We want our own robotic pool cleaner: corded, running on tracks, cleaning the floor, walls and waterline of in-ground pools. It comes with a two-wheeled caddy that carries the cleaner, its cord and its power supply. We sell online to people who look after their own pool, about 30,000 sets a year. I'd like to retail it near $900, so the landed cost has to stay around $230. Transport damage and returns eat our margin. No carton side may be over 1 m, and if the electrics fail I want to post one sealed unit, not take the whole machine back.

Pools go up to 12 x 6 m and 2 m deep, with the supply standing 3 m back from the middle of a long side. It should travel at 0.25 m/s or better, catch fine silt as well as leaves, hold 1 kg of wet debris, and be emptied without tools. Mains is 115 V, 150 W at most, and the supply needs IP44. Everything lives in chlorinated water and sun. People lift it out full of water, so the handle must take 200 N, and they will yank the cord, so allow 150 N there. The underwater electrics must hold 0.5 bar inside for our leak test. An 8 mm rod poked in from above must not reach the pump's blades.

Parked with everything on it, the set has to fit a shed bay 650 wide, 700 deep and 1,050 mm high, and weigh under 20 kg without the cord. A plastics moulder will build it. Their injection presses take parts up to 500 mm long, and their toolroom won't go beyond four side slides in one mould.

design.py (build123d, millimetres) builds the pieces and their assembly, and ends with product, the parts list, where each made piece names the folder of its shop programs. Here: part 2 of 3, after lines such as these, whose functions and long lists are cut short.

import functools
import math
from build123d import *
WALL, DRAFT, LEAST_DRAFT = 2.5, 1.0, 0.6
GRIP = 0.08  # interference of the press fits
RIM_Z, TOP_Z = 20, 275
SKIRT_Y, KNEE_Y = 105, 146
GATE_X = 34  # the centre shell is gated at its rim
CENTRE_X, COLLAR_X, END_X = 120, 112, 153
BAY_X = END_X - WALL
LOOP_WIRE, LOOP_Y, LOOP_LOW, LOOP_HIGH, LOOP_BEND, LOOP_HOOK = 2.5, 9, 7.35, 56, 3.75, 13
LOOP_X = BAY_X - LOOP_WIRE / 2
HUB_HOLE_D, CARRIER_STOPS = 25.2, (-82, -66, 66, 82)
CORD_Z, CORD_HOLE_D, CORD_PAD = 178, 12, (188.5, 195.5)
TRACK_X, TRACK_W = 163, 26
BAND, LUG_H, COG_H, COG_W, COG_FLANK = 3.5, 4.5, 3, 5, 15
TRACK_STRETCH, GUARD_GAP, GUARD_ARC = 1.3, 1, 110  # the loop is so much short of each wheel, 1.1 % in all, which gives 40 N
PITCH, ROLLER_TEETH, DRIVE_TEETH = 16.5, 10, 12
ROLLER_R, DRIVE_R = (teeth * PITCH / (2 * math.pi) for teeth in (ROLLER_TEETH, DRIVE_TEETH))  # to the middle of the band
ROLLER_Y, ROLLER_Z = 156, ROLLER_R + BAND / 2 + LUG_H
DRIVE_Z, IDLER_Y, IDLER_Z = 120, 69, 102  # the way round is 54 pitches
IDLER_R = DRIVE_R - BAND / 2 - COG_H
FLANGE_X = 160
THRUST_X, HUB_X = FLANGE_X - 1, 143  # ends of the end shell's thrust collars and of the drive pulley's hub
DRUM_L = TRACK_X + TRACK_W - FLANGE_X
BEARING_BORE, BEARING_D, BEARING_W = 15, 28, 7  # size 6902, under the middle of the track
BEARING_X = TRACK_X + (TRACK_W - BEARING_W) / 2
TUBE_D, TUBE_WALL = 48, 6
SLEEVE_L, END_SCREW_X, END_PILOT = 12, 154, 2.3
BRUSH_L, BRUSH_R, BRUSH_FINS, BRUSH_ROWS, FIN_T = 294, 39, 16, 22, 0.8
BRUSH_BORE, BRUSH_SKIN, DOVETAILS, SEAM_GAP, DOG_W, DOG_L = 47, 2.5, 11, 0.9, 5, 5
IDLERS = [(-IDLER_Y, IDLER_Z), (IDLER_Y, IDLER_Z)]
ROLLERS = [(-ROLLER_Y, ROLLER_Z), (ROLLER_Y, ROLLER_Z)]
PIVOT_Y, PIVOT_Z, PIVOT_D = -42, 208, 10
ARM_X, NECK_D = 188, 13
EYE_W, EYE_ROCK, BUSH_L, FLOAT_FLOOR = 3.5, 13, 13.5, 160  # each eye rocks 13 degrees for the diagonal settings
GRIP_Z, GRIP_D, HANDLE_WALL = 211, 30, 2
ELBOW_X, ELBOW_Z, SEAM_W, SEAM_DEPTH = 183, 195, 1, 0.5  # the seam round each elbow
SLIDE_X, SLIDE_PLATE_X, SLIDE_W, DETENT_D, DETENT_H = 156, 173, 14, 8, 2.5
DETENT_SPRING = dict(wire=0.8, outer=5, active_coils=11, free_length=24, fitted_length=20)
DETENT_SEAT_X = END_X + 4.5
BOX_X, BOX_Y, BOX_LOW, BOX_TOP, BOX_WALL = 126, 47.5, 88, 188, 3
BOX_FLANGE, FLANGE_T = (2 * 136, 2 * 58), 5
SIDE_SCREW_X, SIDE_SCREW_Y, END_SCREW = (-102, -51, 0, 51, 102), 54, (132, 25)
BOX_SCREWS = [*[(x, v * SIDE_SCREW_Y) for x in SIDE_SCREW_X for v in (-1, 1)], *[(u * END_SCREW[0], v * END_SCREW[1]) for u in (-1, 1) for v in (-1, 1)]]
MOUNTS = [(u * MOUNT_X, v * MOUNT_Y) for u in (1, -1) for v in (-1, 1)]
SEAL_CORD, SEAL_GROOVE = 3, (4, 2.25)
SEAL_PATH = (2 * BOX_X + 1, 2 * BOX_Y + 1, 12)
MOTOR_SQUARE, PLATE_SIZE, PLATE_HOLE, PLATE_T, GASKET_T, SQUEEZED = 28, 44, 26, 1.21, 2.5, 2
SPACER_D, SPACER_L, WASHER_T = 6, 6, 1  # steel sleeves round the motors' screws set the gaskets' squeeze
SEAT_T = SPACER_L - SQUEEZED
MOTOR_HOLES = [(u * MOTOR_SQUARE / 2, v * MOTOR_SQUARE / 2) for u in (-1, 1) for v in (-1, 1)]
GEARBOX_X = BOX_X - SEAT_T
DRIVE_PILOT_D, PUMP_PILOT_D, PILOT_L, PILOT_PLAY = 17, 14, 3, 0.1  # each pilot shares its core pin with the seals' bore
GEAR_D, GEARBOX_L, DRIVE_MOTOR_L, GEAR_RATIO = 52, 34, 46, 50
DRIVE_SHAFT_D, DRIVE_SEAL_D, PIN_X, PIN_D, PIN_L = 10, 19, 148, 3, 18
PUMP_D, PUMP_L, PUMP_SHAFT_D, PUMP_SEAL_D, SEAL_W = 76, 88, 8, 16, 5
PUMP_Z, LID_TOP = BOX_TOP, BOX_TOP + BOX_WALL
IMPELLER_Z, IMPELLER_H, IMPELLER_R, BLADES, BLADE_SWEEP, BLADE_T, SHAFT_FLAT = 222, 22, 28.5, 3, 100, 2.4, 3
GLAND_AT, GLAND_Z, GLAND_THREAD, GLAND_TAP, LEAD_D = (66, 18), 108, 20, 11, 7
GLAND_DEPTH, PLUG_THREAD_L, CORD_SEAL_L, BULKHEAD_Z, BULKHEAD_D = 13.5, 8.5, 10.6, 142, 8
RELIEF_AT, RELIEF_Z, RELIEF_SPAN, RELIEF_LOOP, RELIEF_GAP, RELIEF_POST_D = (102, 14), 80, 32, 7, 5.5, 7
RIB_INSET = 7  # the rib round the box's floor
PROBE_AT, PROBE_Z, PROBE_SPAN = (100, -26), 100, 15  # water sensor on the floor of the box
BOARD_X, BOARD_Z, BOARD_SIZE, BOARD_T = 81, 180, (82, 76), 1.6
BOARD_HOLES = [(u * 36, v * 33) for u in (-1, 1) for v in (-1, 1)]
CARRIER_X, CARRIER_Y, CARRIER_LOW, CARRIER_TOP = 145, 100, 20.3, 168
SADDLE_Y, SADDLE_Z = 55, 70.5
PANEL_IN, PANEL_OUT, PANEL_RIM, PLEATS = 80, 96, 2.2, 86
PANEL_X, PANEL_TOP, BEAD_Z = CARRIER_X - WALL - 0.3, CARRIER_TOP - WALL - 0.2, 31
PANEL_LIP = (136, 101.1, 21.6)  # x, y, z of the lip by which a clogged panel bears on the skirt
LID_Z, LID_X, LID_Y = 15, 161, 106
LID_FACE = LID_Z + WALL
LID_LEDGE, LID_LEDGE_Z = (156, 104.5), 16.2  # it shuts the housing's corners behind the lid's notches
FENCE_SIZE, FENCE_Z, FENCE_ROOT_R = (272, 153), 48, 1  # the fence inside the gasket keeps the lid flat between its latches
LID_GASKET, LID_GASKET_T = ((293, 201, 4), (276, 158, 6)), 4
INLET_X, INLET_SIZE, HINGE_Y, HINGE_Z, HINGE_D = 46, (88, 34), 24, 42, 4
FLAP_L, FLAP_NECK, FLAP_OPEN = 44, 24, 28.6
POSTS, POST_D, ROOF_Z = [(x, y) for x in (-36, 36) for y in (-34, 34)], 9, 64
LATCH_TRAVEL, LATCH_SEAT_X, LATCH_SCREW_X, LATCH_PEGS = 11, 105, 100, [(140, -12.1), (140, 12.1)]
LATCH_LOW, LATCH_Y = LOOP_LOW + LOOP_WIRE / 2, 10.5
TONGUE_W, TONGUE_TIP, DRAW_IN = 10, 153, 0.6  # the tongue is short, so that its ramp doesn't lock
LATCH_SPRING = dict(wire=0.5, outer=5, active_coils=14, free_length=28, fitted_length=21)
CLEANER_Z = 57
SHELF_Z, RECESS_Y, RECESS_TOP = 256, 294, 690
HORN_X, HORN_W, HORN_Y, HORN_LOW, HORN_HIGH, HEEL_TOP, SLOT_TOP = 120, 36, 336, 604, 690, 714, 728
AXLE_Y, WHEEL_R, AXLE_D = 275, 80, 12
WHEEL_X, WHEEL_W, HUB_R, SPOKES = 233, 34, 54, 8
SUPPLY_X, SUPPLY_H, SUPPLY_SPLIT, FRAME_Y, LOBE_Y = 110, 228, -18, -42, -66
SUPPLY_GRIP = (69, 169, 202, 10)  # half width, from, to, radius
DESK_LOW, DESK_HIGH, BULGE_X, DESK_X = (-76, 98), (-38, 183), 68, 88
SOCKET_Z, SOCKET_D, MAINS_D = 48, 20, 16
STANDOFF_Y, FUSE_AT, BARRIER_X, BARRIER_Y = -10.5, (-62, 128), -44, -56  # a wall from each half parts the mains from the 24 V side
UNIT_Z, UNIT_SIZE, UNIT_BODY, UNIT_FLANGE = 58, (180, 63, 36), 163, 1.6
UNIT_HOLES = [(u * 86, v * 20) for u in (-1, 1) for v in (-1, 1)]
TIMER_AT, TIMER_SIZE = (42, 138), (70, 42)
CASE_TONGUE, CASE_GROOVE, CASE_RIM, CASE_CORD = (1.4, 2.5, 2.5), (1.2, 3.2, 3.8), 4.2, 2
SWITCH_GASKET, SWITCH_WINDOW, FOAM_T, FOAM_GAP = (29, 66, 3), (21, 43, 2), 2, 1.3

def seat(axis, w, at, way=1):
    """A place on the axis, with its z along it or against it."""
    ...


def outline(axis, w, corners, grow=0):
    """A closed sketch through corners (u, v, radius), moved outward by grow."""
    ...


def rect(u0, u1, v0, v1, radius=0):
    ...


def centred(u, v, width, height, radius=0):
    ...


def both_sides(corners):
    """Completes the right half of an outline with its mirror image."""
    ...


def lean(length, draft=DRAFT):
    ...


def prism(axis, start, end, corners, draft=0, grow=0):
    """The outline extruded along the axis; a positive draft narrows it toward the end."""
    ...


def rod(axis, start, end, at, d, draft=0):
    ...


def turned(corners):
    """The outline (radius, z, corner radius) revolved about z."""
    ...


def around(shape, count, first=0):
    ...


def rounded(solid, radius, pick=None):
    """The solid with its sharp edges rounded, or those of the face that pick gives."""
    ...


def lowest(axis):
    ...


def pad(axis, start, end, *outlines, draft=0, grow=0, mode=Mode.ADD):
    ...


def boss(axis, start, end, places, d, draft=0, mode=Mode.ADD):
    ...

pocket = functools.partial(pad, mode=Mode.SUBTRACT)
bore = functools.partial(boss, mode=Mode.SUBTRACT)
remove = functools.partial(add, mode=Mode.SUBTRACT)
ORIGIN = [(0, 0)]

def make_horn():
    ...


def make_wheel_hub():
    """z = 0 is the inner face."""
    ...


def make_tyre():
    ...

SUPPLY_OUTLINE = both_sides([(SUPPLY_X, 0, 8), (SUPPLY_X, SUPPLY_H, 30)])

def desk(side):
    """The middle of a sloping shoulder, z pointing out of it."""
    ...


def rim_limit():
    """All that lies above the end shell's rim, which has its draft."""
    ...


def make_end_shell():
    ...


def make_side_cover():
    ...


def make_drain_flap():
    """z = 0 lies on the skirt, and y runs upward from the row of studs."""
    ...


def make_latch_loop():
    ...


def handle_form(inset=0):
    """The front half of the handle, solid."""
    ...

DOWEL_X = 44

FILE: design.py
def make_handle_half():
    """Two of them are welded together: the bar is a watertight float, the arms flood. A dowel and its socket locate them."""
    webs = [prism("y", 1, -40, corners, draft=-LEAST_DRAFT) for side in (-1, 1)
            for corners in (rect(side * 180, side * (ARM_X + EYE_W), -16, 16), rect(side * 150, side * 220, FLOAT_FLOOR, FLOAT_FLOOR + 2))]  # eye, floor of the float
    posts = [rod("y", 1, -20, (side * DOWEL_X, GRIP_Z), d, draft=-DRAFT) for side, d in ((-1, 7.5), (1, 4))]
    waist, flare = PIVOT_D / 2 + 0.25, lean(EYE_W / 2, EYE_ROCK)
    eye = turned([(0, 0), (waist + flare, 0), (waist, EYE_W / 2), (waist + flare, EYE_W), (8.3, EYE_W), (8.3, 30), (0, 30)])
    elbow = [(ELBOW_X, 260), (ELBOW_X, ELBOW_Z), (230, ELBOW_Z), (230, ELBOW_Z + SEAM_W), (ELBOW_X + SEAM_W, ELBOW_Z + SEAM_W), (ELBOW_X + SEAM_W, 260)]
    with BuildPart() as half:
        add(handle_form())
        remove([prism("y", 1, -40, [(side * x, z) for x, z in elbow]) - handle_form(SEAM_DEPTH) for side in (-1, 1)])
        add([rod("x", side * ARM_X, side * (ARM_X + 5), (0, 0), PIVOT_D + 8).split(Plane.XZ) for side in (-1, 1)])
        remove(handle_form(HANDLE_WALL).cut(*webs, *posts))
        remove([seat("x", side * ARM_X, (0, 0), side) * eye for side in (-1, 1)])
        remove([rod("x", side * 150, side * 180, (0, FLOAT_FLOOR - 3), 3) for side in (-1, 1)])  # vents of the arms
        boss("y", 0, 3, [(DOWEL_X, GRIP_Z)], 3.6, draft=DRAFT)
        bore("y", 0, -11, [(-DOWEL_X, GRIP_Z)], 3.8)
    return half.part


def make_handle_slide():
    """Along x through the pivot."""
    floor = DETENT_SEAT_X + DETENT_SPRING["fitted_length"]
    with BuildPart() as slide:
        pad("x", SLIDE_PLATE_X, SLIDE_X, centred(0, 0, SLIDE_W, SLIDE_W, 4), draft=LEAST_DRAFT, grow=-0.1)
        pad("x", SLIDE_PLATE_X, SLIDE_PLATE_X + 3, centred(0, 0, 30, 22, 4))
        boss("x", SLIDE_PLATE_X + 3, ARM_X - 0.2, ORIGIN, NECK_D, draft=LEAST_DRAFT)
        bore("x", floor, SLIDE_X, ORIGIN, DETENT_D + 0.3, draft=-LEAST_DRAFT)
        bore("x", ARM_X, floor + 1.6, ORIGIN, 6.08, draft=0.55)  # the 6 mm hole of an M5 heat-set insert
    return slide.part


def make_pivot_bush():
    """z = 0 bears on the slide."""
    r, collar = PIVOT_D / 2, EYE_W + 3
    with BuildPart() as bush:
        add(turned([(2.8, 0), (r - 0.4, 0), (r - 0.05, 0.6), (r, collar), (r + 1.5, collar), (r + 1.5, collar + 1.5), (r - 0.1, collar + 1.5), (r - 0.2, BUSH_L), (2.65, BUSH_L)]))
    return bush.part


def make_handle_latch():
    """z = 0 is its nose."""
    seat = DETENT_SEAT_X - END_X
    with BuildPart() as latch:
        add(turned([(0, 0), (1.5, 0), (DETENT_D / 2 - 0.1, DETENT_H), (DETENT_D / 2, 14), (2.8, 14), (2.7, seat), (0, seat)]))
    return latch.part


def coil_spring(sizes):
    with BuildPart() as spring:
        boss("z", 0, sizes["fitted_length"], ORIGIN, sizes["outer"])
        bore("z", 0, sizes["fitted_length"], ORIGIN, sizes["outer"] - 2 * sizes["wire"])
    return spring.part


def make_handle_spring():
    return coil_spring(DETENT_SPRING)


# ---------------------------------------------------------------- tracks, pulleys and rollers
@functools.cache
def track_wheels(short=TRACK_STRETCH):
    """Each bend of the unstretched track: centre, signed radius to the middle of the band, and the headings on which the track comes and goes."""
    over = -(IDLER_R + LUG_H + BAND / 2)
    wheels = [(0, DRIVE_Z - short, DRIVE_R), (-IDLER_Y, IDLER_Z + short, over), (short - ROLLER_Y, ROLLER_Z, ROLLER_R), (ROLLER_Y - short, ROLLER_Z, ROLLER_R), (IDLER_Y, IDLER_Z + short, over)]
    headings = [math.atan2(b[1] - a[1], b[0] - a[0]) - math.asin((b[2] - a[2]) / math.dist(a[:2], b[:2])) for a, b in zip(wheels, wheels[1:] + wheels[:1])]
    return [(*wheel, headings[k - 1], headings[k - 1] + math.copysign(1, wheel[2]) * ((headings[k] - headings[k - 1]) * math.copysign(1, wheel[2]) % math.tau)) for k, wheel in enumerate(wheels)]


def track_line(x=0, out=0):
    """The track's middle line, or the one that lies out further outside; it starts on top of the centre pulley."""
    def on(wheel, heading):
        return Vector(x, wheel[0] + (wheel[2] + out) * math.sin(heading), wheel[1] - (wheel[2] + out) * math.cos(heading))
    top, *others = track_wheels()
    crest = (top[3] + top[4]) / 2
    arcs, edges = [(*top[:3], crest, top[4]), *others, (*top[:3], top[3], crest)], []
    for wheel, following in zip(arcs, arcs[1:] + [None]):
        edges.append(Edge.make_three_point_arc(*(on(wheel, heading) for heading in (wheel[3], (wheel[3] + wheel[4]) / 2, wheel[4]))))
        if following:
            edges.append(Edge.make_line(on(wheel, wheel[4]), on(following, following[3])))
    return edges


@functools.cache
def cog_places():
    """A plane for each cog: x across the track, z pointing out of it."""
    edges = track_line()
    length = sum(edge.length for edge in edges)
    count, places = math.ceil(length / PITCH), []
    for k in range(count):
        s = k * length / count
        for edge in edges:
            if s <= edge.length:
                break
            s -= edge.length
        way = edge % (s / edge.length)
        places.append(Plane(edge @ (s / edge.length), x_dir=(1, 0, 0), z_dir=(0, way.Z, -way.Y)))
    return places


def roller_phase(y):
    """The angle about x, from the top, of a cog at the far side of that roller."""
    cog = min(cog_places(), key=lambda place: -place.origin.Y * y).origin
    return math.degrees(math.atan2(y - cog.Y, cog.Z - ROLLER_Z))


def cog_half(depth):
    """Half the width of a cog, that far from the band."""
    return COG_W / 2 + (COG_H / 2 - depth) * math.tan(math.radians(COG_FLANK))


def make_track():
    """x = 0 is its middle."""
    half = TRACK_W / 2
    lug = prism("x", 1 - half, half - 1, both_sides([(5.2, BAND / 2 - 1, 0), (2.6, BAND / 2 + LUG_H, 3)]))
    lug = lug.fillet(2.5, [e for e in lug.edges() if abs(e.center().X) > half - 1.1 and e.center().Z > BAND / 2])
    cog = prism("x", -half, half, both_sides([(cog_half(-1), 1 - BAND / 2), (cog_half(COG_H), -BAND / 2 - COG_H)]))
    with BuildPart() as track:
        extrude(Face(Wire(track_line(-half, BAND / 2)), [Wire(track_line(-half, -BAND / 2))]), TRACK_W, dir=(1, 0, 0))
        add([place.location * tooth for place in cog_places() for tooth in (lug, cog)])
    return track.part


def wheel_body(rim, flange, teeth=0):
    """Flange, drum and bearing seat of a pulley; z = 0 is the inner face of the flange."""
    step, seat, inside = BEARING_X - FLANGE_X, (BEARING_D - GRIP) / 2, rim - 2.3

    def groove(floor, mouth, play):
        return [(rim - depth, side * (cog_half(depth) + play)) for depth, side in ((floor, -1), (mouth, -1), (mouth, 1), (floor, 1))]

    with BuildPart() as wheel:
        add(turned([(12, 0), (flange, 0), (flange, WALL), (rim + 0.1, WALL), (rim - 0.2, DRUM_L), (inside + 0.1, DRUM_L), (inside - 0.2, WALL), (seat + 2.2, WALL), (seat + 1.9, DRUM_L),
                    (seat + 0.6, DRUM_L), (seat + 0.4, step + BEARING_W + 1.5), (seat, step + BEARING_W), (seat, step), (12.5, step), (12.3, WALL)]))
        add(around(prism("z", 1, DRUM_L - 6, rect(seat + 1, inside + 0.8, -0.8, 0.8), draft=LEAST_DRAFT), teeth // 2 or 6))
        if teeth:
            add(around(prism("z", 1, DRUM_L, groove(COG_H + 2, 1.2, 2.3), draft=LEAST_DRAFT), teeth))  # the wall runs on under each groove
            remove(around(prism("z", WALL, DRUM_L + 1, groove(COG_H + 0.2, -1, 0.3), draft=-LEAST_DRAFT), teeth))
    return wheel.part


def make_idler():
    """Its skirt hangs it on the end shell's collar until the cover is on."""
    with BuildPart() as idler:
        add(wheel_body(IDLER_R, IDLER_R + 5.5))
        add(turned([(15.6, 0), (17.4, 0), (17.3, -3), (16.1, -3), (15.7, -2.4)]))
    return idler.part


def make_drive_pulley():
    """Eight pointed ribs in its blind hub turn it until the drive shaft's pin drops between them."""
    mouth, flare, half = HUB_X - FLANGE_X, PIN_X - FLANGE_X - PIN_D / 2, PIN_D / 2 + 0.05
    r, wall = DRIVE_SHAFT_D / 2 + 0.7, 10
    slot = prism("x", -12, 12, both_sides([(half, 0), (half + 0.15, flare), (half + 2.9, mouth)]))
    with BuildPart() as ribs:
        add(turned([(r, 0), (wall + 0.6, 0), (wall + 0.6, mouth), (r + 0.2, mouth)]))
        remove([slot.rotate(Axis.Z, 45 * k) for k in range(4)])
    with BuildPart() as pulley:
        add(wheel_body(DRIVE_R - BAND / 2, DRIVE_R + 2, DRIVE_TEETH))
        add(turned([(0, WALL), (12.4, WALL), (12.4, 0), (12.2, 0), (12, mouth + 0.6), (11.5, mouth), (wall + 0.2, mouth), (wall, 0), (0, 0)]))
        add(ribs.part)
    return pulley.part


def make_roller_end():
    r, screws = TUBE_D / 2, (0, END_SCREW_X - FLANGE_X)
    with BuildPart() as end:
        add(wheel_body(ROLLER_R - BAND / 2, ROLLER_R + 3.5, ROLLER_TEETH))
        add(turned([(r + 0.05, 1), (r + 2.6, 1), (r + 2.4, -SLEEVE_L), (r + 0.5, -SLEEVE_L), (r + 0.2, 1 - SLEEVE_L)]))
        bore("x", -r - 4, r + 4, [screws], 3.2)
        dog = prism("z", -SLEEVE_L, BRUSH_L / 2 - DOG_L + 0.5 - FLANGE_X, rect(r + 0.55, r + 2.2, -DOG_W / 2, DOG_W / 2), draft=DRAFT)
        add(around(dog, 2, 90))  # they drive the brush
    return end.part


def make_roller_tube():
    with BuildPart() as tube:
        Cylinder(TUBE_D / 2, 2 * FLANGE_X)
        Cylinder(TUBE_D / 2 - TUBE_WALL, 2 * FLANGE_X, mode=Mode.SUBTRACT)
        bore("x", -TUBE_D, TUBE_D, [(0, -END_SCREW_X), (0, END_SCREW_X)], END_PILOT)
    return tube.part


def make_brush():
    """A mat that is wrapped round the tube and closed by its dovetails. Its thin fins fold under the cleaner's weight in water, so the tracks carry."""
    pitch, root, step = BRUSH_L / BRUSH_ROWS, BRUSH_BORE / 2 + BRUSH_SKIN, math.tau / BRUSH_FINS
    edge = [(r, (k - BRUSH_ROWS / 2) * pitch + z) for k in range(BRUSH_ROWS) for r, z in ((BRUSH_R - 4, 0), (BRUSH_R, 1.2), (BRUSH_R, pitch - 1.2))]
    fin = prism("y", -FIN_T / 2, FIN_T / 2, [(root - 1, -BRUSH_L / 2), *edge, (BRUSH_R - 4, BRUSH_L / 2), (root - 1, BRUSH_L / 2)])
    tooth = [(r * math.cos(a * step), r * math.sin(a * step)) for r, a in ((root - 1, 0.18), (BRUSH_R - 2, 0.47), (BRUSH_R - 2, 0.53), (root - 1, 0.82))]
    tail = BRUSH_L / DOVETAILS
    dovetails = [(y, (k + share) * tail - BRUSH_L / 2) for k in range(DOVETAILS) for y, share in ((2.6, 0.31), (7, 0.19), (7, 0.81), (2.6, 0.69))]
    lap = [(2.6, -BRUSH_L), *dovetails, (2.6, BRUSH_L), (-9, BRUSH_L), (-9, -BRUSH_L)]
    seam = (prism("x", 20, root + 1, lap, grow=SEAM_GAP / 2) - prism("x", 20, root + 1, lap, grow=-SEAM_GAP / 2)) & prism("z", -BRUSH_L, BRUSH_L, rect(0, 40, 0, 20))
    notches = [prism("z", side * BRUSH_L / 2, side * (BRUSH_L / 2 - DOG_L), rect(20, root + 1, -DOG_W / 2 - 0.2, DOG_W / 2 + 0.2)) for side in (-1, 1)]
    with BuildPart() as brush:
        Cylinder(root, BRUSH_L)
        Cylinder(BRUSH_BORE / 2, BRUSH_L, mode=Mode.SUBTRACT)
        remove([seam, *[copy for notch in notches for copy in around(notch, 2, 90 + 180 / BRUSH_FINS)]])
        rows = [around(prism("z", z - FIN_T / 2, z + FIN_T / 2, tooth), BRUSH_FINS) for z in ((k + 0.5 - BRUSH_ROWS / 2) * pitch for k in range(BRUSH_ROWS))]
        add([*around(fin, BRUSH_FINS), *[copy for row in rows for copy in row[1:]]])  # no teeth stand on the seam
        pad("y", -1, 1, rect(1 - root, -BRUSH_R, pitch / 2 - 3, pitch / 2 + 3))  # a thick spot of one fin takes the gate
    return brush.part


# ---------------------------------------------------------------- motor box
RELIEF_POSTS = [(RELIEF_AT[0] + side * RELIEF_SPAN / 2, RELIEF_AT[1]) for side in (-1, 1)]
WRAP_POST = (RELIEF_AT[0], RELIEF_AT[1] + RELIEF_LOOP)
GLAND_SEAT_Z = GLAND_Z + GLAND_DEPTH
SEAL_TOP, GLAND_TOP = GLAND_SEAT_Z + CORD_SEAL_L, BULKHEAD_Z + WALL


@functools.cache
def box_form(inset=0):
    with BuildPart() as form:
        add(rounded(prism("z", BOX_TOP, BOX_LOW + inset, centred(0, 0, 2 * BOX_X, 2 * BOX_Y, 11), draft=LEAST_DRAFT, grow=-inset), 5 - inset, lowest(Axis.Z)))
        pocket("z", GLAND_Z + inset, BOX_LOW - 1, rect(GLAND_AT[0] - 22, 160, GLAND_AT[1] - 22, 80, 20), draft=-2, grow=inset)
    return form.part


def make_motor_box(tapped=True):
    shaft, (gx, gy), r = [(0, DRIVE_Z)], GLAND_AT, GLAND_THREAD / 2
    seals = BOX_X + 1 + 2 * SEAL_W
    with BuildPart() as box:
        add(box_form())
        pad("z", BOX_TOP, BOX_TOP - FLANGE_T, centred(0, 0, *BOX_FLANGE, 10), draft=DRAFT)
        pad("x", -BOX_X + 2, -BOX_X, centred(0, DRIVE_Z, PLATE_SIZE + 2, PLATE_SIZE + 2, 6))
        add([prism("x", x + dx - 0.8, x + dx + 0.8, [(side * (BOX_Y + out), BOX_TOP - down) for out, down in ((-1, 2), (9, 2), (-1, 14))])
             for x in SIDE_SCREW_X for dx in (-6, 6) for side in (-1, 1)])
        remove(box_form(BOX_WALL))
        pad("x", -BOX_X + 2, -GEARBOX_X, rect(-19, 19, DRIVE_Z - 24, DRIVE_Z + 19))  # the gearbox's seat is square to its axis
        boss("x", -BOX_X + 1, -seals, shaft, DRIVE_SEAL_D + 6, draft=DRAFT)
        bore("x", -seals, -BOX_X - 1, shaft, DRIVE_SEAL_D + 0.06, draft=0.55)
        bore("x", -seals, -BOX_X + 6, shaft, DRIVE_PILOT_D + PILOT_PLAY)
        bore("x", -BOX_X - 1, -BOX_X + 6, [(y, DRIVE_Z + z) for y, z in MOTOR_HOLES], SPACER_D + 0.2)
        bore("z", BOX_TOP - FLANGE_T, BOX_TOP, MOUNTS, 4.6)
        bore("z", BOX_TOP - FLANGE_T, BOX_TOP, BOX_SCREWS, 3.9)
        remove(prism("z", BOX_TOP - SEAL_GROOVE[1], BOX_TOP, centred(0, 0, *SEAL_PATH), grow=SEAL_GROOVE[0] / 2)
               - prism("z", BOX_TOP - 3, BOX_TOP, centred(0, 0, *SEAL_PATH), grow=-SEAL_GROOVE[0] / 2))
        # Cord gland: thread M20 x 1.5, a tapered seat, and behind it the pocket of the cord's connector
        bore("z", GLAND_Z, GLAND_Z + BOX_WALL, [GLAND_AT], GLAND_THREAD + 1)
        add(Pos(gx, gy) * turned([(r - 0.85, GLAND_Z), (r + 3.2, GLAND_Z), (r + 2.6, GLAND_SEAT_Z), (r + 0.3, GLAND_SEAT_Z + 3), (8, SEAL_TOP + 1), (7.7, GLAND_TOP), (BULKHEAD_D / 2 + 0.1, GLAND_TOP),
                                  (BULKHEAD_D / 2 + 0.1, BULKHEAD_Z), (5, BULKHEAD_Z), (5.2, SEAL_TOP - 0.1), (7.22, GLAND_SEAT_Z + 1.35), (r - 1, GLAND_SEAT_Z + 0.25)]))
        if tapped:
            bore("z", GLAND_Z, GLAND_SEAT_Z + 0.1, [GLAND_AT], GLAND_THREAD - 1.5)
            bore("z", GLAND_Z, GLAND_Z + GLAND_TAP, [GLAND_AT], GLAND_THREAD)
        # Anchorage: the cord winds round three posts, and the plate pinches it twice on the wall between them
        boss("z", GLAND_Z + 1, RELIEF_Z, [*RELIEF_POSTS, WRAP_POST], RELIEF_POST_D + 0.4, draft=LEAST_DRAFT)
        pad("z", GLAND_Z + 1, RELIEF_Z + RELIEF_GAP, centred(*RELIEF_AT, RELIEF_SPAN - 5, 2.4), draft=LEAST_DRAFT)
        pad("z", GLAND_Z + 1, BOX_LOW, *[centred(x, y + 2, 2.2, 24) for x, y in (*RELIEF_POSTS, WRAP_POST)], draft=LEAST_DRAFT)
        bore("z", RELIEF_Z, RELIEF_Z + 9, [*RELIEF_POSTS, WRAP_POST], END_PILOT)
        bore("z", GLAND_Z + BOX_WALL, RELIEF_Z + 12, [*RELIEF_POSTS, WRAP_POST], 3.8, draft=DRAFT)
        x, y, bay_x, bay_y = BOX_X - RIB_INSET - 1, BOX_Y - RIB_INSET - 1, gx - 22 - RIB_INSET, gy - 22 - RIB_INSET
        floor = [(-x, -y, 5), (x, -y, 5), (x, bay_y, 5), (bay_x, bay_y, 20 + RIB_INSET), (bay_x, y, 5), (-x, y, 5)]
        add(prism("z", BOX_LOW + 1, BOX_LOW - 1.2, floor, grow=1) - prism("z", BOX_LOW + 1, BOX_LOW - 1.2, floor, grow=-1))
        pad("z", BOX_LOW + 1, BOX_LOW - 1.2, rect(-112, 30, -13, -11), rect(-112, 30, 11, 13))
        boss("z", BOX_LOW + 1, BOX_LOW - 1.2, ORIGIN, 12)
        boss("z", BOX_LOW + 1, PROBE_Z, [PROBE_AT], 6.8, draft=DRAFT)
        bore("z", PROBE_Z, BOX_LOW + BOX_WALL + 0.5, [PROBE_AT], END_PILOT)
    return box.part


def make_box_lid():
    posts, seals = [(BOARD_X + x, y) for x, y in BOARD_HOLES], LID_TOP + 1 + 2 * SEAL_W
    room = centred(0, 0, 2 * (BOX_X - BOX_WALL), 2 * (BOX_Y - BOX_WALL), 8)
    rib = both_sides([(SIDE_SCREW_X[-1], -SIDE_SCREW_Y), (END_SCREW[0], -END_SCREW[1]), END_SCREW, (SIDE_SCREW_X[-1], SIDE_SCREW_Y)])  # from screw to screw
    with BuildPart() as lid:
        pad("z", BOX_TOP, LID_TOP, centred(0, 0, *BOX_FLANGE, 10), draft=DRAFT)
        add(prism("z", BOX_TOP, BOX_TOP - 3, room, draft=5, grow=-0.2) - prism("z", BOX_TOP, BOX_TOP - 3, room, draft=-2, grow=-2.2))
        boss("z", LID_TOP, LID_TOP + 9, BOX_SCREWS, 7.2, draft=DRAFT)
        add(prism("z", LID_TOP, LID_TOP + 8.5, rib, draft=DRAFT, grow=1.2) - prism("z", LID_TOP, LID_TOP + 8.5, rib, draft=-DRAFT, grow=-1.2))
        pad("z", LID_TOP, LID_TOP + 6, *[centred(x, 0, 1.8, 2 * SIDE_SCREW_Y) for x in SIDE_SCREW_X if x], draft=DRAFT)
        pad("z", LID_TOP, PUMP_Z + SEAT_T, centred(0, 0, PLATE_SIZE + 2, PLATE_SIZE + 2, 6))
        bore("z", BOX_TOP, LID_TOP + 7, BOX_SCREWS, 2.9, draft=LEAST_DRAFT)
        boss("z", LID_TOP, seals, ORIGIN, PUMP_SEAL_D + 6, draft=DRAFT)
        bore("z", seals, LID_TOP + 1, ORIGIN, PUMP_SEAL_D + 0.06, draft=0.55)
        bore("z", BOX_TOP, seals, ORIGIN, PUMP_PILOT_D + PILOT_PLAY)
        bore("z", BOX_TOP, PUMP_Z + SPACER_L, MOTOR_HOLES, SPACER_D + 0.2)
        bore("z", BOX_TOP, LID_TOP, MOUNTS, 4.6)
        boss("z", BOX_TOP, BOARD_Z, posts, 6.4, draft=DRAFT)
        bore("z", BOARD_Z, BOX_TOP + 0.8, posts, END_PILOT)
    return lid.part


def motor_flange(thickness, screw_hole):
    with BuildPart() as flange:
        with BuildSketch():
            RectangleRounded(PLATE_SIZE, PLATE_SIZE, 6)
            Circle(PLATE_HOLE / 2, mode=Mode.SUBTRACT)
            with Locations(*MOTOR_HOLES):
                Circle(screw_hole / 2, mode=Mode.SUBTRACT)
        extrude(amount=thickness)
    return flange.part


def make_motor_plate():
    return motor_flange(PLATE_T, 4.4)


def make_motor_gasket():
    """It lies outside the box, under the plate, so that no water reaches the sleeves or the motor."""
    return motor_flange(GASKET_T, SPACER_D + 0.2)


def blade_loft(low, high, inner, outer, past=0):
    """A right-hand screw surface about z, from low under to high over the blade's middle."""
    rise, sections = IMPELLER_H - 5, []
    for k in range(7):
        angle = -past + k * (BLADE_SWEEP + 2 * past) / 6
        z = 2.5 + rise * angle / BLADE_SWEEP
        sections.append(outline("y", 0, rect(inner, outer, z + low, z + high)).rotate(Axis.Z, angle))
    return Solid.make_loft(sections)


def make_impeller():
    """It turns clockwise seen from above, so its swirl holds the outlet's bayonet shut. z = 0 rests on the step of the shaft's flat."""
    with BuildPart() as impeller:
        boss("z", 0, IMPELLER_H, ORIGIN, 15, draft=LEAST_DRAFT)
        add(around(rod("z", 0, IMPELLER_H, (0, 0), 15.1, draft=-LEAST_DRAFT) & blade_loft(-30, 0, 6, 9), BLADES))  # under the blades the hub is drafted the other way
        add(around(blade_loft(-BLADE_T / 2, BLADE_T / 2, 6, IMPELLER_R), BLADES))
        remove(rod("z", 0, IMPELLER_H - 3, (0, 0), PUMP_SHAFT_D + 0.25, draft=LEAST_DRAFT) & prism("z", 0, IMPELLER_H, rect(-9, SHAFT_FLAT + 0.2, -9, 9), draft=LEAST_DRAFT))
        bore("z", IMPELLER_H - 3, IMPELLER_H, ORIGIN, 4.4)
    return impeller.part


def make_cord_seal():
    """z = 0 lies on its washer."""
    with BuildPart() as seal:
        add(turned([(LEAD_D / 2, 0), (8, 0), (5.7, CORD_SEAL_L), (LEAD_D / 2, CORD_SEAL_L)]))
    return seal.part


def make_relief_plate():
    with BuildPart() as plate:
        pad("z", -WALL, 0, centred(0, 0, RELIEF_SPAN + 14, 14, 5))
        bore("z", -WALL, 0, [(-RELIEF_SPAN / 2, 0), (RELIEF_SPAN / 2, 0)], 3.2)
    return plate.part


def make_control_board():
    with BuildPart() as board:
        pad("z", 0, BOARD_T, centred(0, 0, *BOARD_SIZE))
        bore("z", 0, BOARD_T, BOARD_HOLES, 3.2)
    return board.part


# ---------------------------------------------------------------- filter
def carrier_block(inset=0):
    return prism("z", CARRIER_LOW, CARRIER_TOP - inset, centred(0, 0, 2 * (CARRIER_X - inset), 2 * (CARRIER_Y + 4 * inset)), draft=LEAST_DRAFT)


def saddle(inset=0):
    return prism("x", -160, 160, both_sides([(SADDLE_Y - 1, SADDLE_Z, 10), (SADDLE_Y + 1, CARRIER_TOP + 9, 0)]), grow=-inset)


def make_filter_carrier():
    slant = lean(CARRIER_TOP - CARRIER_LOW, LEAST_DRAFT)
    with BuildPart() as room:
        add(carrier_block(WALL))
        remove(saddle())
        for u in (-1, 1):
            for v in (-1, 1):  # guides of the panels
                pocket("z", CARRIER_LOW, CARRIER_TOP, rect(u * (CARRIER_X - 6), u * 150, v * (PANEL_OUT + 0.2 + slant), v * 120),
                       rect(u * (CARRIER_X - 6), u * 150, v * (PANEL_IN - 1.2 - slant), v * (PANEL_IN - 0.2 - slant)), draft=-LEAST_DRAFT)
            pocket("z", CARRIER_TOP - 9, CARRIER_TOP, rect(-150, 150, u * (PANEL_OUT + 0.4), u * 120), draft=-LEAST_DRAFT)
    with BuildPart() as carrier:
        add(carrier_block())
        remove([room.part, saddle(WALL)])
        for u in (-1, 1):
            for v in (-1, 1):  # a notch and a bead for each hook
                across = (v * (PANEL_IN - 0.3), v * (PANEL_OUT + 0.3))
                pad("z", CARRIER_LOW + 4, BEAD_Z, rect(u * (CARRIER_X - 1), u * (CARRIER_X + 0.7), *across), draft=DRAFT)
                pocket("z", CARRIER_LOW, CARRIER_LOW + PANEL_RIM + 0.2, rect(u * (CARRIER_X - 4), u * 150, *across))
    return carrier.part


PANEL = both_sides([(PANEL_X, CARRIER_LOW, 0), (PANEL_X - lean(PANEL_TOP - CARRIER_LOW, LEAST_DRAFT), PANEL_TOP, 0)])
PANEL_Z = (CARRIER_LOW + PANEL_TOP) / 2


def make_filter_frame():
    x, z = PANEL_X - 6, (PANEL_TOP - CARRIER_LOW) / 2 - 5
    windows = [[(0, PANEL_Z, 1), (u * x, PANEL_Z + v * z, 1), (u * x * k, PANEL_Z + v * z * (1 - k), 1)] for u in (-1, 1) for v in (-1, 1) for k in (0, 1)]
    arm = CARRIER_X + 0.9
    hook = [(PANEL_X - 1, CARRIER_LOW), (arm + 1.6, CARRIER_LOW), (arm + 1.6, BEAD_Z + 4), (arm + 0.4, BEAD_Z + 4), (CARRIER_X + 0.1, BEAD_Z + 0.8), (CARRIER_X + 0.1, BEAD_Z + 0.05),
            (arm, BEAD_Z + 0.05), (arm, CARRIER_LOW + PANEL_RIM), (PANEL_X - 1, CARRIER_LOW + PANEL_RIM)]
    with BuildPart() as frame:
        pad("y", PANEL_IN, PANEL_OUT, PANEL, draft=LEAST_DRAFT)
        pad("y", PANEL_IN, PANEL_OUT, hook, [(-u, v) for u, v in hook], draft=LEAST_DRAFT)
        pocket("y", PANEL_IN, PANEL_OUT - 2, PANEL, draft=LEAST_DRAFT, grow=-PANEL_RIM)
        pocket("y", PANEL_OUT - 2, PANEL_OUT, *windows, grow=-2.8)
        half, reach, low = PANEL_LIP
        pad("y", PANEL_OUT, reach, rect(-half, half, low, low + PANEL_RIM), draft=DRAFT)
    return frame.part


# ---------------------------------------------------------------- bottom lid
LID_OUTLINE = both_sides([(143, -LID_Y, 2), (143, -95, 1), (LID_X, -95, 10), (LID_X, 95, 10), (143, 95, 1), (143, LID_Y, 2)])
HINGE_LUGS = [side * INLET_X + way * (FLAP_NECK + 1.6) for side in (-1, 1) for way in (-1, 1)]

def make_bottom_lid():
    inlets = [centred(side * INLET_X, 0, *INLET_SIZE, 2) for side in (-1, 1)]
    fence, screws = centred(0, 0, *FENCE_SIZE, 6), [(-LATCH_SCREW_X, 0), (LATCH_SCREW_X, 0)]
    with BuildPart() as lid:
        pad("z", RIM_Z, LID_Z, LID_OUTLINE, draft=DRAFT)
        pad("z", RIM_Z, LID_LEDGE_Z, centred(0, 0, 2 * LID_LEDGE[0], 2 * LID_LEDGE[1], 3), draft=DRAFT)
        add(around(prism("z", RIM_Z, RIM_Z + 1, rect(CENTRE_X + 0.4, LID_LEDGE[0], -LID_LEDGE[1], LID_LEDGE[1], 3), grow=-0.1) - rim_limit(), 2))  # it follows the end shells' drafted rims
        pocket("z", LID_FACE, RIM_Z + 1, both_sides([(147, -102, 2), (147, 102, 2)]), rect(-LID_X + 2.5, LID_X - 2.5, -92.5, 92.5, 8))
        pocket("z", RIM_Z - 0.3, RIM_Z, *[centred(side * GATE_X, -side * SKIRT_Y, 14, 10) for side in (-1, 1)])  # room for the shell's gate mark
        add(prism("z", LID_FACE, FENCE_Z, fence, draft=LEAST_DRAFT) - prism("z", LID_FACE, FENCE_Z, fence, draft=-LEAST_DRAFT, grow=-2))
        fillet(lid.edges(Select.LAST).group_by(Axis.Z)[0], FENCE_ROOT_R)
        pad("z", LID_FACE, HINGE_Z - 1, centred(0, 0, 2 * INLET_X + INLET_SIZE[0] + 5, INLET_SIZE[1] + 5, 4), draft=DRAFT)
        pocket("z", HINGE_Z - 1, LID_Z, *inlets, draft=-DRAFT)
        pad("z", LID_FACE, HINGE_Z - 1, *[rect(x - 1.3, x + 1.3, INLET_SIZE[1] / 2 + 1, HINGE_Y) for x in HINGE_LUGS], draft=LEAST_DRAFT)
        pad("z", LID_FACE, HINGE_Z + 4, *[rect(x - 1.4, x + 1.4, HINGE_Y - 4.4, HINGE_Y + 4.8) for x in HINGE_LUGS], draft=LEAST_DRAFT)
        for x in HINGE_LUGS:
            pocket("x", x - 2, x + 2, [(HINGE_Y + u * (HINGE_D / 2 + w), z, r) for u, w, z, r in ((-1, 0.1, HINGE_Z - 2.1, 2), (1, 0.1, HINGE_Z - 2.1, 2), (1, 0.3, HINGE_Z + 5, 0), (-1, 0.3, HINGE_Z + 5, 0))])
        boss("z", LID_FACE, ROOF_Z - 8, POSTS, POST_D + 0.8, draft=LEAST_DRAFT)
        bore("z", ROOF_Z - 8, LID_FACE, POSTS, POST_D - 3, draft=LEAST_DRAFT)
        boss("z", LID_FACE, LID_FACE + 7, screws, 6.4, draft=DRAFT)
        bore("z", LID_Z, LID_FACE + 5.5, screws, END_PILOT)
        for side in (-1, 1):
            slot = centred(side * LOOP_X, 0, LOOP_WIRE + 1, 2 * LOOP_Y + 5, 1.5)
            pocket("z", LID_Z, LID_FACE, slot)
            pocket("z", LID_FACE - 1, LID_FACE, slot, draft=-35)
            bore("z", LID_Z, LID_FACE, [(side * x, y) for x, y in LATCH_PEGS], 2.5)
    return lid.part


def make_lid_gasket():
    """Soft EPDM foam, squeezed up to 30 % by about 50 N."""
    with BuildPart() as gasket:
        with BuildSketch():
            RectangleRounded(*LID_GASKET[0])
            RectangleRounded(*LID_GASKET[1], mode=Mode.SUBTRACT)
        extrude(amount=LID_GASKET_T)
    return gasket.part


def make_inlet_flap():
    """The origin lies on its hinge."""
    half = INLET_X - 0.4
    with BuildPart() as flap:
        pad("z", -1, 1, both_sides([(FLAP_NECK, 0, 0), (FLAP_NECK, -6, 0), (half, -6, 2), (half, -FLAP_L, 2)]))
        boss("x", -FLAP_NECK - 7, FLAP_NECK + 7, ORIGIN, HINGE_D)
    return flap.part


ROOF = both_sides([(108, -44, 8), (108, -14, 3), (130, -12, 2), (130, 12, 2), (108, 14, 3), (108, 44, 8)])


def make_inlet_cover():
    fingers = [centred(x + math.copysign(3.4, x - math.copysign(INLET_X, x)), HINGE_Y, 2, 6) for x in HINGE_LUGS]
    with BuildPart() as cover:
        pad("z", ROOF_Z - 6, ROOF_Z + 2, ROOF, draft=2)
        pocket("z", ROOF_Z - 6, ROOF_Z, ROOF, draft=2, grow=-2)
        boss("z", ROOF_Z, ROOF_Z - 18, POSTS, POST_D + 4.4, draft=DRAFT)
        bore("z", ROOF_Z - 8, ROOF_Z - 18, POSTS, POST_D - 0.07, draft=-LEAST_DRAFT)
        bore("z", ROOF_Z - 8, ROOF_Z + 2, POSTS, POST_D - 1.6, draft=-DRAFT)
        pad("z", ROOF_Z, HINGE_Z + HINGE_D / 2 + 0.2, *fingers, draft=LEAST_DRAFT)
        boss("z", ROOF_Z + 2, SADDLE_Z - 0.8, ORIGIN, 7, draft=DRAFT)  # the carrier's saddle holds it down by this boss and these ribs
        pad("z", ROOF_Z + 2, SADDLE_Z - 0.8, *[centred(x, 0, 1.4, 70) for x in (-80, 80)], draft=DRAFT)
    return cover.part


LATCH_NOSE_X, THUMB = LOOP_X - 2.75, (126, 144)


def tongue_room(low, reach=TONGUE_TIP + 1):
    return prism("z", LID_Z - 0.2, low, rect(LATCH_NOSE_X - 1, reach, -TONGUE_W / 2, TONGUE_W / 2), draft=DRAFT)


def make_lid_latch():
    """The loop meets the 41 degree ramp and pushes the latch back 5 mm; the tongue then springs over the wire and draws the lid in."""
    seat, top = LATCH_SEAT_X + LATCH_SPRING["fitted_length"], LID_Z - 0.2
    tongue = [(LATCH_NOSE_X - 1, LATCH_LOW), (LOOP_X + 1, LATCH_LOW), (TONGUE_TIP, LATCH_LOW + DRAW_IN), (TONGUE_TIP, LATCH_LOW + DRAW_IN + 0.7), (LATCH_NOSE_X + 0.8, top), (LATCH_NOSE_X - 1, top)]
    with BuildPart() as latch:
        pad("z", top, LATCH_LOW, rect(LATCH_SEAT_X + LATCH_TRAVEL, LATCH_NOSE_X, -LATCH_Y, LATCH_Y, 1), draft=DRAFT)
        pad("z", LATCH_LOW, LATCH_LOW - 1.2, rect(*THUMB, -7.5, 7.5, 1))
        pad("z", LATCH_LOW - 1.2, LATCH_LOW - 2, *[centred(THUMB[0] + 1.5 + 2.5 * k, 0, 1.2, 12) for k in range(7)])
        add(prism("y", -TONGUE_W, TONGUE_W, tongue) & tongue_room(LATCH_LOW))
        pocket("z", top, LATCH_LOW, rect(LATCH_SEAT_X, seat, -4.2, 4.2), draft=DRAFT)
        pocket("z", top, LATCH_LOW + 1.6, rect(seat + 2, LATCH_NOSE_X - 2.5, -8, 8, 1), *[rect(seat - 8, seat, v * 6, v * 8.6, 1) for v in (-1, 1)], draft=DRAFT)
        pocket("z", top, LATCH_LOW + 2.4, rect(LATCH_NOSE_X - 0.5, TONGUE_TIP + 1, -2.2, 2.2), draft=DRAFT)
    return latch.part


def make_latch_retainer():
    low, screw = LATCH_LOW - 2.3, [(LATCH_SCREW_X, 0)]
    with BuildPart() as retainer:
        pad("z", LID_Z, low, rect(LATCH_SCREW_X - 5.5, LATCH_NOSE_X + 0.6, -14, 14, 2), draft=DRAFT)
        pad("z", LID_Z, low, *[rect(LATCH_NOSE_X - 3, LID_X - 1, v * 11.6, v * 14) for v in (-1, 1)], draft=DRAFT)  # they shield the loop
        pocket("z", LATCH_LOW - 0.1, LID_Z, rect(LATCH_SEAT_X, 160, -LATCH_Y - 0.2, LATCH_Y + 0.2), *[rect(LATCH_SCREW_X - 3.5, LATCH_SEAT_X - 2, v * 5.2, v * 11.5, 1) for v in (-1, 1)], draft=-DRAFT)
        pocket("z", low, LATCH_LOW, rect(THUMB[0] - LATCH_TRAVEL - 0.5, THUMB[1], -7.8, 7.8, 0.8))
        pad("z", LATCH_LOW - 0.5, LID_Z - 0.3, *[rect(LATCH_SEAT_X - 1, THUMB[0] - LATCH_TRAVEL - 0.6, v * 2.75, v * 3.95) for v in (-1, 1)], draft=DRAFT)  # they guide the spring
        bore("z", LID_Z - WALL, low, screw, 6.2, draft=-DRAFT)
        bore("z", LID_Z - WALL, LID_Z, screw, 3.2)
        boss("z", LID_Z, LID_FACE - 0.1, LATCH_PEGS, 2.4)
    return retainer.part


def make_latch_spring():
    return coil_spring(LATCH_SPRING)


# ---------------------------------------------------------------- bought parts
def revolved(corners):
    with BuildPart() as part:
        add(turned(corners))
    return part.part


def ring(inside, outside, height):
    return revolved(rect(inside / 2, outside / 2, 0, height))


def pan_head(d, length, head, height, point):
    with BuildPart() as screw:
        add(turned([(0, -length), (0.1 * d if point else 0.38 * d, -length), (d / 2, (0.8 if point else 0.12) * d - length), (d / 2, 0), (head / 2, 0), (head / 2, height, 0.5 * height), (0, height)]))
        pocket("z", height, 0.4 * height, centred(0, 0, d, 0.22 * d), centred(0, 0, 0.22 * d, d))
    return screw.part


def tapping(d, length):
    return pan_head(d, length, 1.9 * d, 0.83 * d, True)


def pilot(bore_r, d):
    """Corners of a motor's centring boss."""
    return [(bore_r, PILOT_L), (d / 2 - 0.4, PILOT_L), (d / 2, PILOT_L - 0.4), (d / 2, 0)]


def make_drive_motor():
    """Motor can and gearbox housing."""
    r, rear = GEAR_D / 2, -GEARBOX_L - DRIVE_MOTOR_L
    with BuildPart() as case:
        add(turned([*pilot(DRIVE_SHAFT_D / 2 + 0.03, DRIVE_PILOT_D), (r, 0), (r, -GEARBOX_L), (r - 2, -GEARBOX_L), (r - 2, rear, 3), (0, rear), (0, rear + 2), (2.53, rear + 2), (2.53, rear + 8), (r - 8, rear + 8),
                    (r - 8, -GEARBOX_L - 4), (2.53, -GEARBOX_L - 4), (2.53, 2 - GEARBOX_L), (r - 5, 2 - GEARBOX_L), (r - 5, -12), (DRIVE_SHAFT_D / 2 + 0.03, -12)]))
        bore("z", 0, -10, MOTOR_HOLES, 4)
        pad("z", rear + 12, rear + 4, centred(r - 1, -7, 6, 4), centred(r - 1, 7, 6, 4))
    return case.part


def make_drive_rotor():
    rear = -GEARBOX_L - DRIVE_MOTOR_L
    return revolved([(0, rear + 2.1), (2.5, rear + 2.1), (2.5, rear + 9), (7, rear + 9), (7, rear + 18), (17.5, rear + 18), (17.5, -GEARBOX_L - 6), (2.5, -GEARBOX_L - 6),
                     (2.5, 2.1 - GEARBOX_L), (5, 2.1 - GEARBOX_L), (5, 10 - GEARBOX_L), (0, 10 - GEARBOX_L)])


def make_drive_shaft():
    """Planet carrier and stainless output shaft of the gearbox."""
    r, pin = DRIVE_SHAFT_D / 2, PIN_X - GEARBOX_X
    with BuildPart() as shaft:
        add(turned([(0, 10.2 - GEARBOX_L), (20, 10.2 - GEARBOX_L), (20, -12.1), (r, -12.1), (r, pin + 3.7), (r - 0.8, pin + 4.5), (0, pin + 4.5)]))
        bore("x", -r, r, [(0, pin)], PIN_D - 0.02)
    return shaft.part


def make_pump_motor():
    """z = 0 is the mounting face."""
    r, shaft = PUMP_D / 2, PUMP_SHAFT_D / 2 + 0.03
    with BuildPart() as case:
        add(turned([*pilot(shaft, PUMP_PILOT_D), (r, 0), (r, -PUMP_L, 4), (0, -PUMP_L), (0, 2 - PUMP_L), (shaft, 2 - PUMP_L), (shaft, 10 - PUMP_L), (r - 8, 10 - PUMP_L), (r - 8, -12), (shaft, -12)]))
        bore("z", 0, -10, MOTOR_HOLES, 4)
        pad("z", 30 - PUMP_L, 22 - PUMP_L, centred(r + 1, -7, 6, 4), centred(r + 1, 7, 6, 4))
    return case.part


def make_pump_rotor():
    r, step = PUMP_SHAFT_D / 2, IMPELLER_Z - PUMP_Z
    tip = step + IMPELLER_H - 3
    with BuildPart() as rotor:
        add(turned([(0, 2.1 - PUMP_L), (r, 2.1 - PUMP_L), (r, 11 - PUMP_L), (10, 11 - PUMP_L), (10, 26 - PUMP_L), (PUMP_D / 2 - 8.5, 26 - PUMP_L), (PUMP_D / 2 - 8.5, -18), (6, -18), (6, -12.1), (r, -12.1),
                    (r, step), (r - 0.1, tip - 0.5), (r - 0.5, tip), (2, tip), (2, tip - 12), (0, tip - 12)]))
        pocket("z", step, tip, rect(SHAFT_FLAT - 0.05, 9, -9, 9))
    return rotor.part


def lip_seal(shaft, outside):
    r, rim = shaft / 2, outside / 2 + 0.12
    return revolved([(r + 0.8, 0), (rim, 0), (rim, SEAL_W), (rim - 1.2, SEAL_W), (rim - 1.2, 1.4), (r + 1.8, 1.4), (r + 1.4, SEAL_W - 0.6), (r, SEAL_W - 0.6), (r, SEAL_W - 1.6)])


def cord_ring(path, d):
    with BuildPart() as seal:
        with BuildSketch(Plane(path @ 0.5, z_dir=path % 0.5)):
            Circle(d / 2)
        sweep(path=path)
    return seal.part


def make_box_seal():
    return cord_ring(outline("z", 0, centred(0, 0, *SEAL_PATH)), SEAL_CORD)


def make_case_seal():
    return cord_ring(outline("y", 0, SUPPLY_OUTLINE, grow=-sum(CASE_GROOVE[:2]) / 2), CASE_CORD)


def make_grip_seal():
    half, low, high, radius = SUPPLY_GRIP
    return cord_ring(outline("y", 0, rect(-half, half, low, high, radius), grow=sum(CASE_GROOVE[:2]) / 2), CASE_CORD)


def make_pleats():
    """0.33 square metres of paper between two potted edges."""
    half, low, high, inner, outer = PANEL_X - 4.2, CARRIER_LOW + PANEL_RIM + 0.2, PANEL_TOP - PANEL_RIM - 0.2, PANEL_IN + 0.1, PANEL_OUT - 2.4
    folds = [(-half + k * half / PLEATS, outer if k % 2 else inner) for k in range(2 * PLEATS + 1)]
    with BuildPart() as pack:
        pad("z", low + 1, high - 1, [*folds, *[(x, y + 0.4 + 3.2 * (k % 2 == 0)) for k, (x, y) in reversed(list(enumerate(folds)))]])
        for z in (low, high - 1):
            pad("z", z, z + 1, rect(-half, half, inner, outer + 0.4))
    return pack.part


def make_grommet(bore_d=LEAD_D):
    low, high = CORD_PAD
    return revolved([(bore_d / 2, low - 2), (7, low - 2), (7, low), (CORD_HOLE_D / 2, low), (CORD_HOLE_D / 2, high), (8, high), (8, high + 2, 1), (5, high + 4), (bore_d / 2, high + 4)])


def make_cord_plug():
    """z = 0 is the face of the gland; thread M20 x 1.5, and four holes for a pin spanner."""
    r, hole, nose = GLAND_THREAD / 2, LEAD_D / 2 + 0.5, GLAND_DEPTH - 1
    with BuildPart() as plug:
        add(turned([(7.2, -4.5), (15, -4.5, 1), (15, -1), (r, -1), (r, PLUG_THREAD_L), (r - 1.2, PLUG_THREAD_L + 0.5), (r - 1.2, nose), (hole, nose), (hole, nose - 2.5), (6.9, nose - 2.5)]))
        with Locations((0, 0, -4.5)), PolarLocations(11, 4):
            Cylinder(1.8, 4, mode=Mode.SUBTRACT)
    return plug.part


def make_bulkhead_socket():
    """z = 0 is the sealing face of its flange; thread M8 x 1, and a flat that keys the connector."""
    r = BULKHEAD_D / 2
    with BuildPart() as socket:
        add(turned([(0, -7), (2.6, -7), (3, -6.6), (3, -2), (4.8, -2), (4.8, 0), (r, 0), (r, 9), (0, 9)]))
        pocket("z", -7, -2, rect(2.2, 4, -4, 4))
    return socket.part


def make_cord_connector():
    """The cord's crimped pins are pushed into it once the cord is threaded. z = 0 as for its socket."""
    with BuildPart() as connector:
        boss("z", -2, SEAL_TOP + 0.3 - BULKHEAD_Z, ORIGIN, 9.4)
        remove(rod("z", -2, -7.2, (0, 0), 5.96) & prism("z", -2, -8, rect(-4, 2.25, -4, 4)))
    return connector.part


def make_water_probe():
    """Two electrodes that end 1 mm over the floor."""
    with BuildPart() as probe:
        pad("z", 0, 2, centred(0, 0, PROBE_SPAN + 6, 8, 1))
        boss("z", 6, BOX_LOW + BOX_WALL + 1 - PROBE_Z, [(-PROBE_SPAN / 2, 0), (PROBE_SPAN / 2, 0)], 1.5)
        bore("z", 0, 2, ORIGIN, 3.2)
    return probe.part


def make_shaft_plug():
    """It stops the hole for the drive pulley's hub on the side that isn't driven."""
    r = HUB_HOLE_D / 2
    return revolved([(0, 0), (r + 0.3, 0), (r + 0.4, 6), (r - 1.6, 6), (r - 1.7, 2), (0, 2)])


def make_desiccant():
    with BuildPart() as bag:
        Box(60, 9, 36, align=(Align.CENTER, Align.CENTER, Align.MIN))
        fillet(bag.edges(), 3)
    return bag.part


def make_power_unit():
    """A potted unit in an aluminium case: mains and its earth stud at the left end, 24 V at the right."""
    length, width, height = UNIT_SIZE
    with BuildPart() as unit:
        pad("z", 0, UNIT_FLANGE, centred(0, 0, length, width, 3))
        pad("x", -UNIT_BODY / 2, UNIT_BODY / 2, both_sides([(width / 2, 0, 0), (width / 2, height, 4)]))
        bore("z", 0, UNIT_FLANGE, UNIT_HOLES, 3.4)
        boss("x", -UNIT_BODY / 2, -UNIT_BODY / 2 - 6, [(-10, height / 2)], 4)
    return unit.part


SWITCH_TABS = [(u * 3.4, v * 3.5) for u in (-1, 1) for v in (-1, 1)]


def make_rocker_switch():
    with BuildPart() as switch:
        pad("z", 0, 2, centred(0, 0, 15, 21))
        pad("z", 0, -11, centred(0, 0, 12.7, 19))
        pad("x", -5, 5, [(-8, 2), (8, 2), (8, 5), (0, 3), (-8, 3)])
        pad("z", -11, -17, *[centred(*at, 4.8, 0.8) for at in SWITCH_TABS])
        pad("x", -3, 3, *[[(v * 9.4, -2), (v * 10.2, -2), (v * 9.4, -7)] for v in (-1, 1)])
    return switch.part


def make_keypad():
    with BuildPart() as keypad:
        pad("z", 0, 0.8, centred(0, 0, 30, 66, 3))
        pad("z", 0.8, 1.6, centred(0, -4, 18, 26, 5))
        boss("z", 1.6, 2.4, [(0, -9)], 11)
        boss("z", 0.8, 1.4, [(0, 4), (0, -24)], 3)
        pad("z", 0, -3, centred(0, 2, 8, 2))
    return keypad.part


def hexagon(flats):
    return [(flats / math.sqrt(3) * math.cos(k * math.pi / 3), flats / math.sqrt(3) * math.sin(k * math.pi / 3)) for k in range(6)]


def lock_nut(d, flats, height=4):
    with BuildPart() as nut:
        pad("z", 0, height, hexagon(flats))
        bore("z", 0, height, ORIGIN, d)
    return nut.part


def make_mains_gland():
    with BuildPart() as gland:
        add(turned([(LEAD_D / 2, -8), (MAINS_D / 2, -8), (MAINS_D / 2, 0), (7.6, 0), (7.6, 5.5), (10.6, 5.5), (10.6, 19), (7.6, 25), (LEAD_D / 2, 25)]))
        add(prism("z", 0, 3.5, hexagon(19)) - rod("z", 0, 4, (0, 0), LEAD_D))
    return gland.part


def make_cord_socket():
    return revolved([(0, -16), (7, -16), (7, -9), (SOCKET_D / 2, -9), (SOCKET_D / 2, 0), (13, 0), (13, 3), (10, 3), (10, 12), (7, 12), (7, 2), (0, 2)])


def make_supply_plug():
    return revolved([(0, 2), (7.02, 2), (7.02, 12), (11, 12), (11, 26, 2), (7, 38), (0, 38)])


def make_mains_plug():
    """NEMA 5-15 blades and earth pin."""
    with BuildPart() as plug:
        add(rounded(prism("x", 0, 34, centred(0, 13, 24, 26, 6)), 2))
        pad("x", 0, -16, centred(-6.35, 19, 1.5, 6.3), centred(6.35, 19, 1.5, 6.3))
        boss("x", 0, -20, [(0, 7.1)], 4.8)
    return plug.part


def make_fuse_holder():
    with BuildPart() as holder:
        pad("z", 0, 12, centred(0, 0, 12, 32, 2))
        bore("z", 0, 2, ORIGIN, 3.2)
        bore("z", 2, 12, ORIGIN, 6.5)
    return holder.part


def make_push_cap():
    return revolved([(AXLE_D / 2 - 0.045, 0), (11, 0), (11, 1.5), (7.5, 2.5), (7.5, 9, 3), (0, 9), (0, 8), (AXLE_D / 2 - 0.045, 8)])


# ---------------------------------------------------------------- the cord's coil: radius, x of the centre, y on the horns, y at the bottom
CORD_D = 12
COIL = [(208, -2, 160, 124), (222, -10, 172, 122), (236, -18, 184, 134), (212, 4, 196, 140), (228, -4, 208, 146), (246, -14, 220, 150),
        (218, 10, 232, 156), (238, 2, 244, 163), (254, -6, 256, 167), (230, 16, 268, 165), (250, 8, 280, 175)]


def coil_point(turn):
    """A point of the coil; each whole turn lies at the bottom, and it runs clockwise seen from the front."""
    k, part = min(int(turn), len(COIL) - 1), turn % 1
    near, share = COIL[max(k - 1, 0) if part < 0.5 else min(k + 1, len(COIL) - 1)], max(abs(part - 0.5) - 0.25, 0) * 2
    radius, x, top, bottom = (a + (b - a) * share for a, b in zip(COIL[k], near))
    rest = HORN_HIGH + CORD_D / 2 - max(236 - top, 0) * 0.14
    height = -math.cos(math.tau * part)
    z = rest - (radius ** 2.3 - (HORN_X + HORN_W / 2 + abs(x)) ** 2.3) ** (1 / 2.3)
    size = radius / (abs(height) ** 2.3 + abs(math.sin(math.tau * part)) ** 2.3) ** (1 / 2.3) if height > 0 else radius
    return Vector(x - size * math.sin(math.tau * part), bottom + (top - bottom) * min((height + 1) / 1.7, 1), z + size * height)


def cable(d, finish, *points):
    return {"d": d, "finish": finish, "through": [[body, list(at), list(way)] for body, at, way in points]}


if __name__ == "__main__":
    cleaner, supply = Pos(0, 0, CLEANER_Z), Pos(0, RECESS_Y - 1, SHELF_Z + 2.2)
    right, left = sides = [cleaner, cleaner * Rot(0, 0, 180)]
    wheels = [seat("x", side * WHEEL_X, (AXLE_Y, WHEEL_R), side) for side in (1, -1)]
    # Pulleys: the right side's centre idler, the four side idlers, the drive pulley, and the ends of the front and the rear roller
    idlers = [right * seat("x", FLANGE_X, (0, DRIVE_Z)), *[cleaner * seat("x", side * FLANGE_X, at, side) for side in (1, -1) for at in IDLERS]]
    pulley = cleaner * seat("x", -FLANGE_X, (0, DRIVE_Z), -1)
    rollers = [cleaner * Pos(0, y, z) * Rot(roller_phase(y), 0, 0) for y, z in ROLLERS]
    ends = [roller * seat("x", side * FLANGE_X, (0, 0), side) for roller in rollers for side in (1, -1)]
    bearings = [place * Pos(0, 0, BEARING_X - FLANGE_X) for place in (*idlers, pulley, *ends)]
    gearmotor, pump = cleaner * seat("x", -GEARBOX_X, (0, DRIVE_Z), -1), cleaner * Pos(0, 0, PUMP_Z)
    motors, probe = [gearmotor, pump], cleaner * Pos(*PROBE_AT, PROBE_Z)
    fuse, unit, timer = (supply * Pos(x, STANDOFF_Y, z) * Rot(90, 0, 0) for x, z in (FUSE_AT, (0, UNIT_Z), TIMER_AT))
    panel, case_joint = supply * desk(-1) * Pos(0, 0, FOAM_GAP), supply * Pos(0, SUPPLY_SPLIT + (CASE_TONGUE[2] + CASE_GROOVE[2]) / 2, 0)
    handle = cleaner * Pos(0, PIVOT_Y, PIVOT_Z)
    pivots = [handle, handle * Rot(0, 0, 180)]
    board = cleaner * Pos(BOARD_X, 0, BOARD_Z) * Rot(180, 0, 0)
    gland, bulkhead = (cleaner * Pos(*GLAND_AT, z) for z in (GLAND_Z, BULKHEAD_Z))
    grommets = [seat("x", x - CORD_PAD[0], (0, CORD_Z)) for x in (CORD_PAD[0], BAY_X)]  # in the cover and in the end shell
    mains, socket = (supply * seat("y", LOBE_Y, (side * DESK_X, SOCKET_Z), -1) for side in (-1, 1))

    horn, hub, tyre, cap = make_horn(), make_wheel_hub(), make_tyre(), make_push_cap()
    end_shell, cover, drain_flap, loop, track = make_end_shell(), make_side_cover(), make_drain_flap(), make_latch_loop(), make_track()
    idler, roller_end, tube, brush = make_idler(), make_roller_end(), make_roller_tube(), make_brush()
    half, slide, bush, detent, detent_spring = make_handle_half(), make_handle_slide(), make_pivot_bush(), make_handle_latch(), make_handle_spring()
    plate, gasket, frame, pleats = make_motor_plate(), make_motor_gasket(), make_filter_frame(), make_pleats()
    flap, latch, retainer, latch_spring = make_inlet_flap(), make_lid_latch(), make_latch_retainer(), make_latch_spring()
    inner_ring, outer_ring = ring(BEARING_BORE, 19.2, BEARING_W), ring(19.2, BEARING_D, BEARING_W)
    drive_seal, pump_seal = lip_seal(DRIVE_SHAFT_D, DRIVE_SEAL_D), lip_seal(PUMP_SHAFT_D, PUMP_SEAL_D)
    small, medium, large, horn_screw = tapping(2.9, 9.5), tapping(3.5, 13), tapping(4.2, 13), tapping(6.3, 16)
    nut, m3 = lock_nut(3, 5.5, 2.4), pan_head(3, 10, 5.6, 2.4, False)
    m4, m5, mount_screw, mount_nut = pan_head(4, 12, 8, 3.1, False), pan_head(5, 20, 9.5, 3.7, False), pan_head(4, 14, 8, 3.1, False), lock_nut(4, 7, 3.2)
    motor_screw, motor_washer = pan_head(4, 16, 8, 3.1, False), ring(4.5, 8, WASHER_T)
    case_washer, panel_washer, grommet, blank = ring(3.6, 7.5, WASHER_T), ring(3.05, 6, WASHER_T), make_grommet(), make_grommet(0)
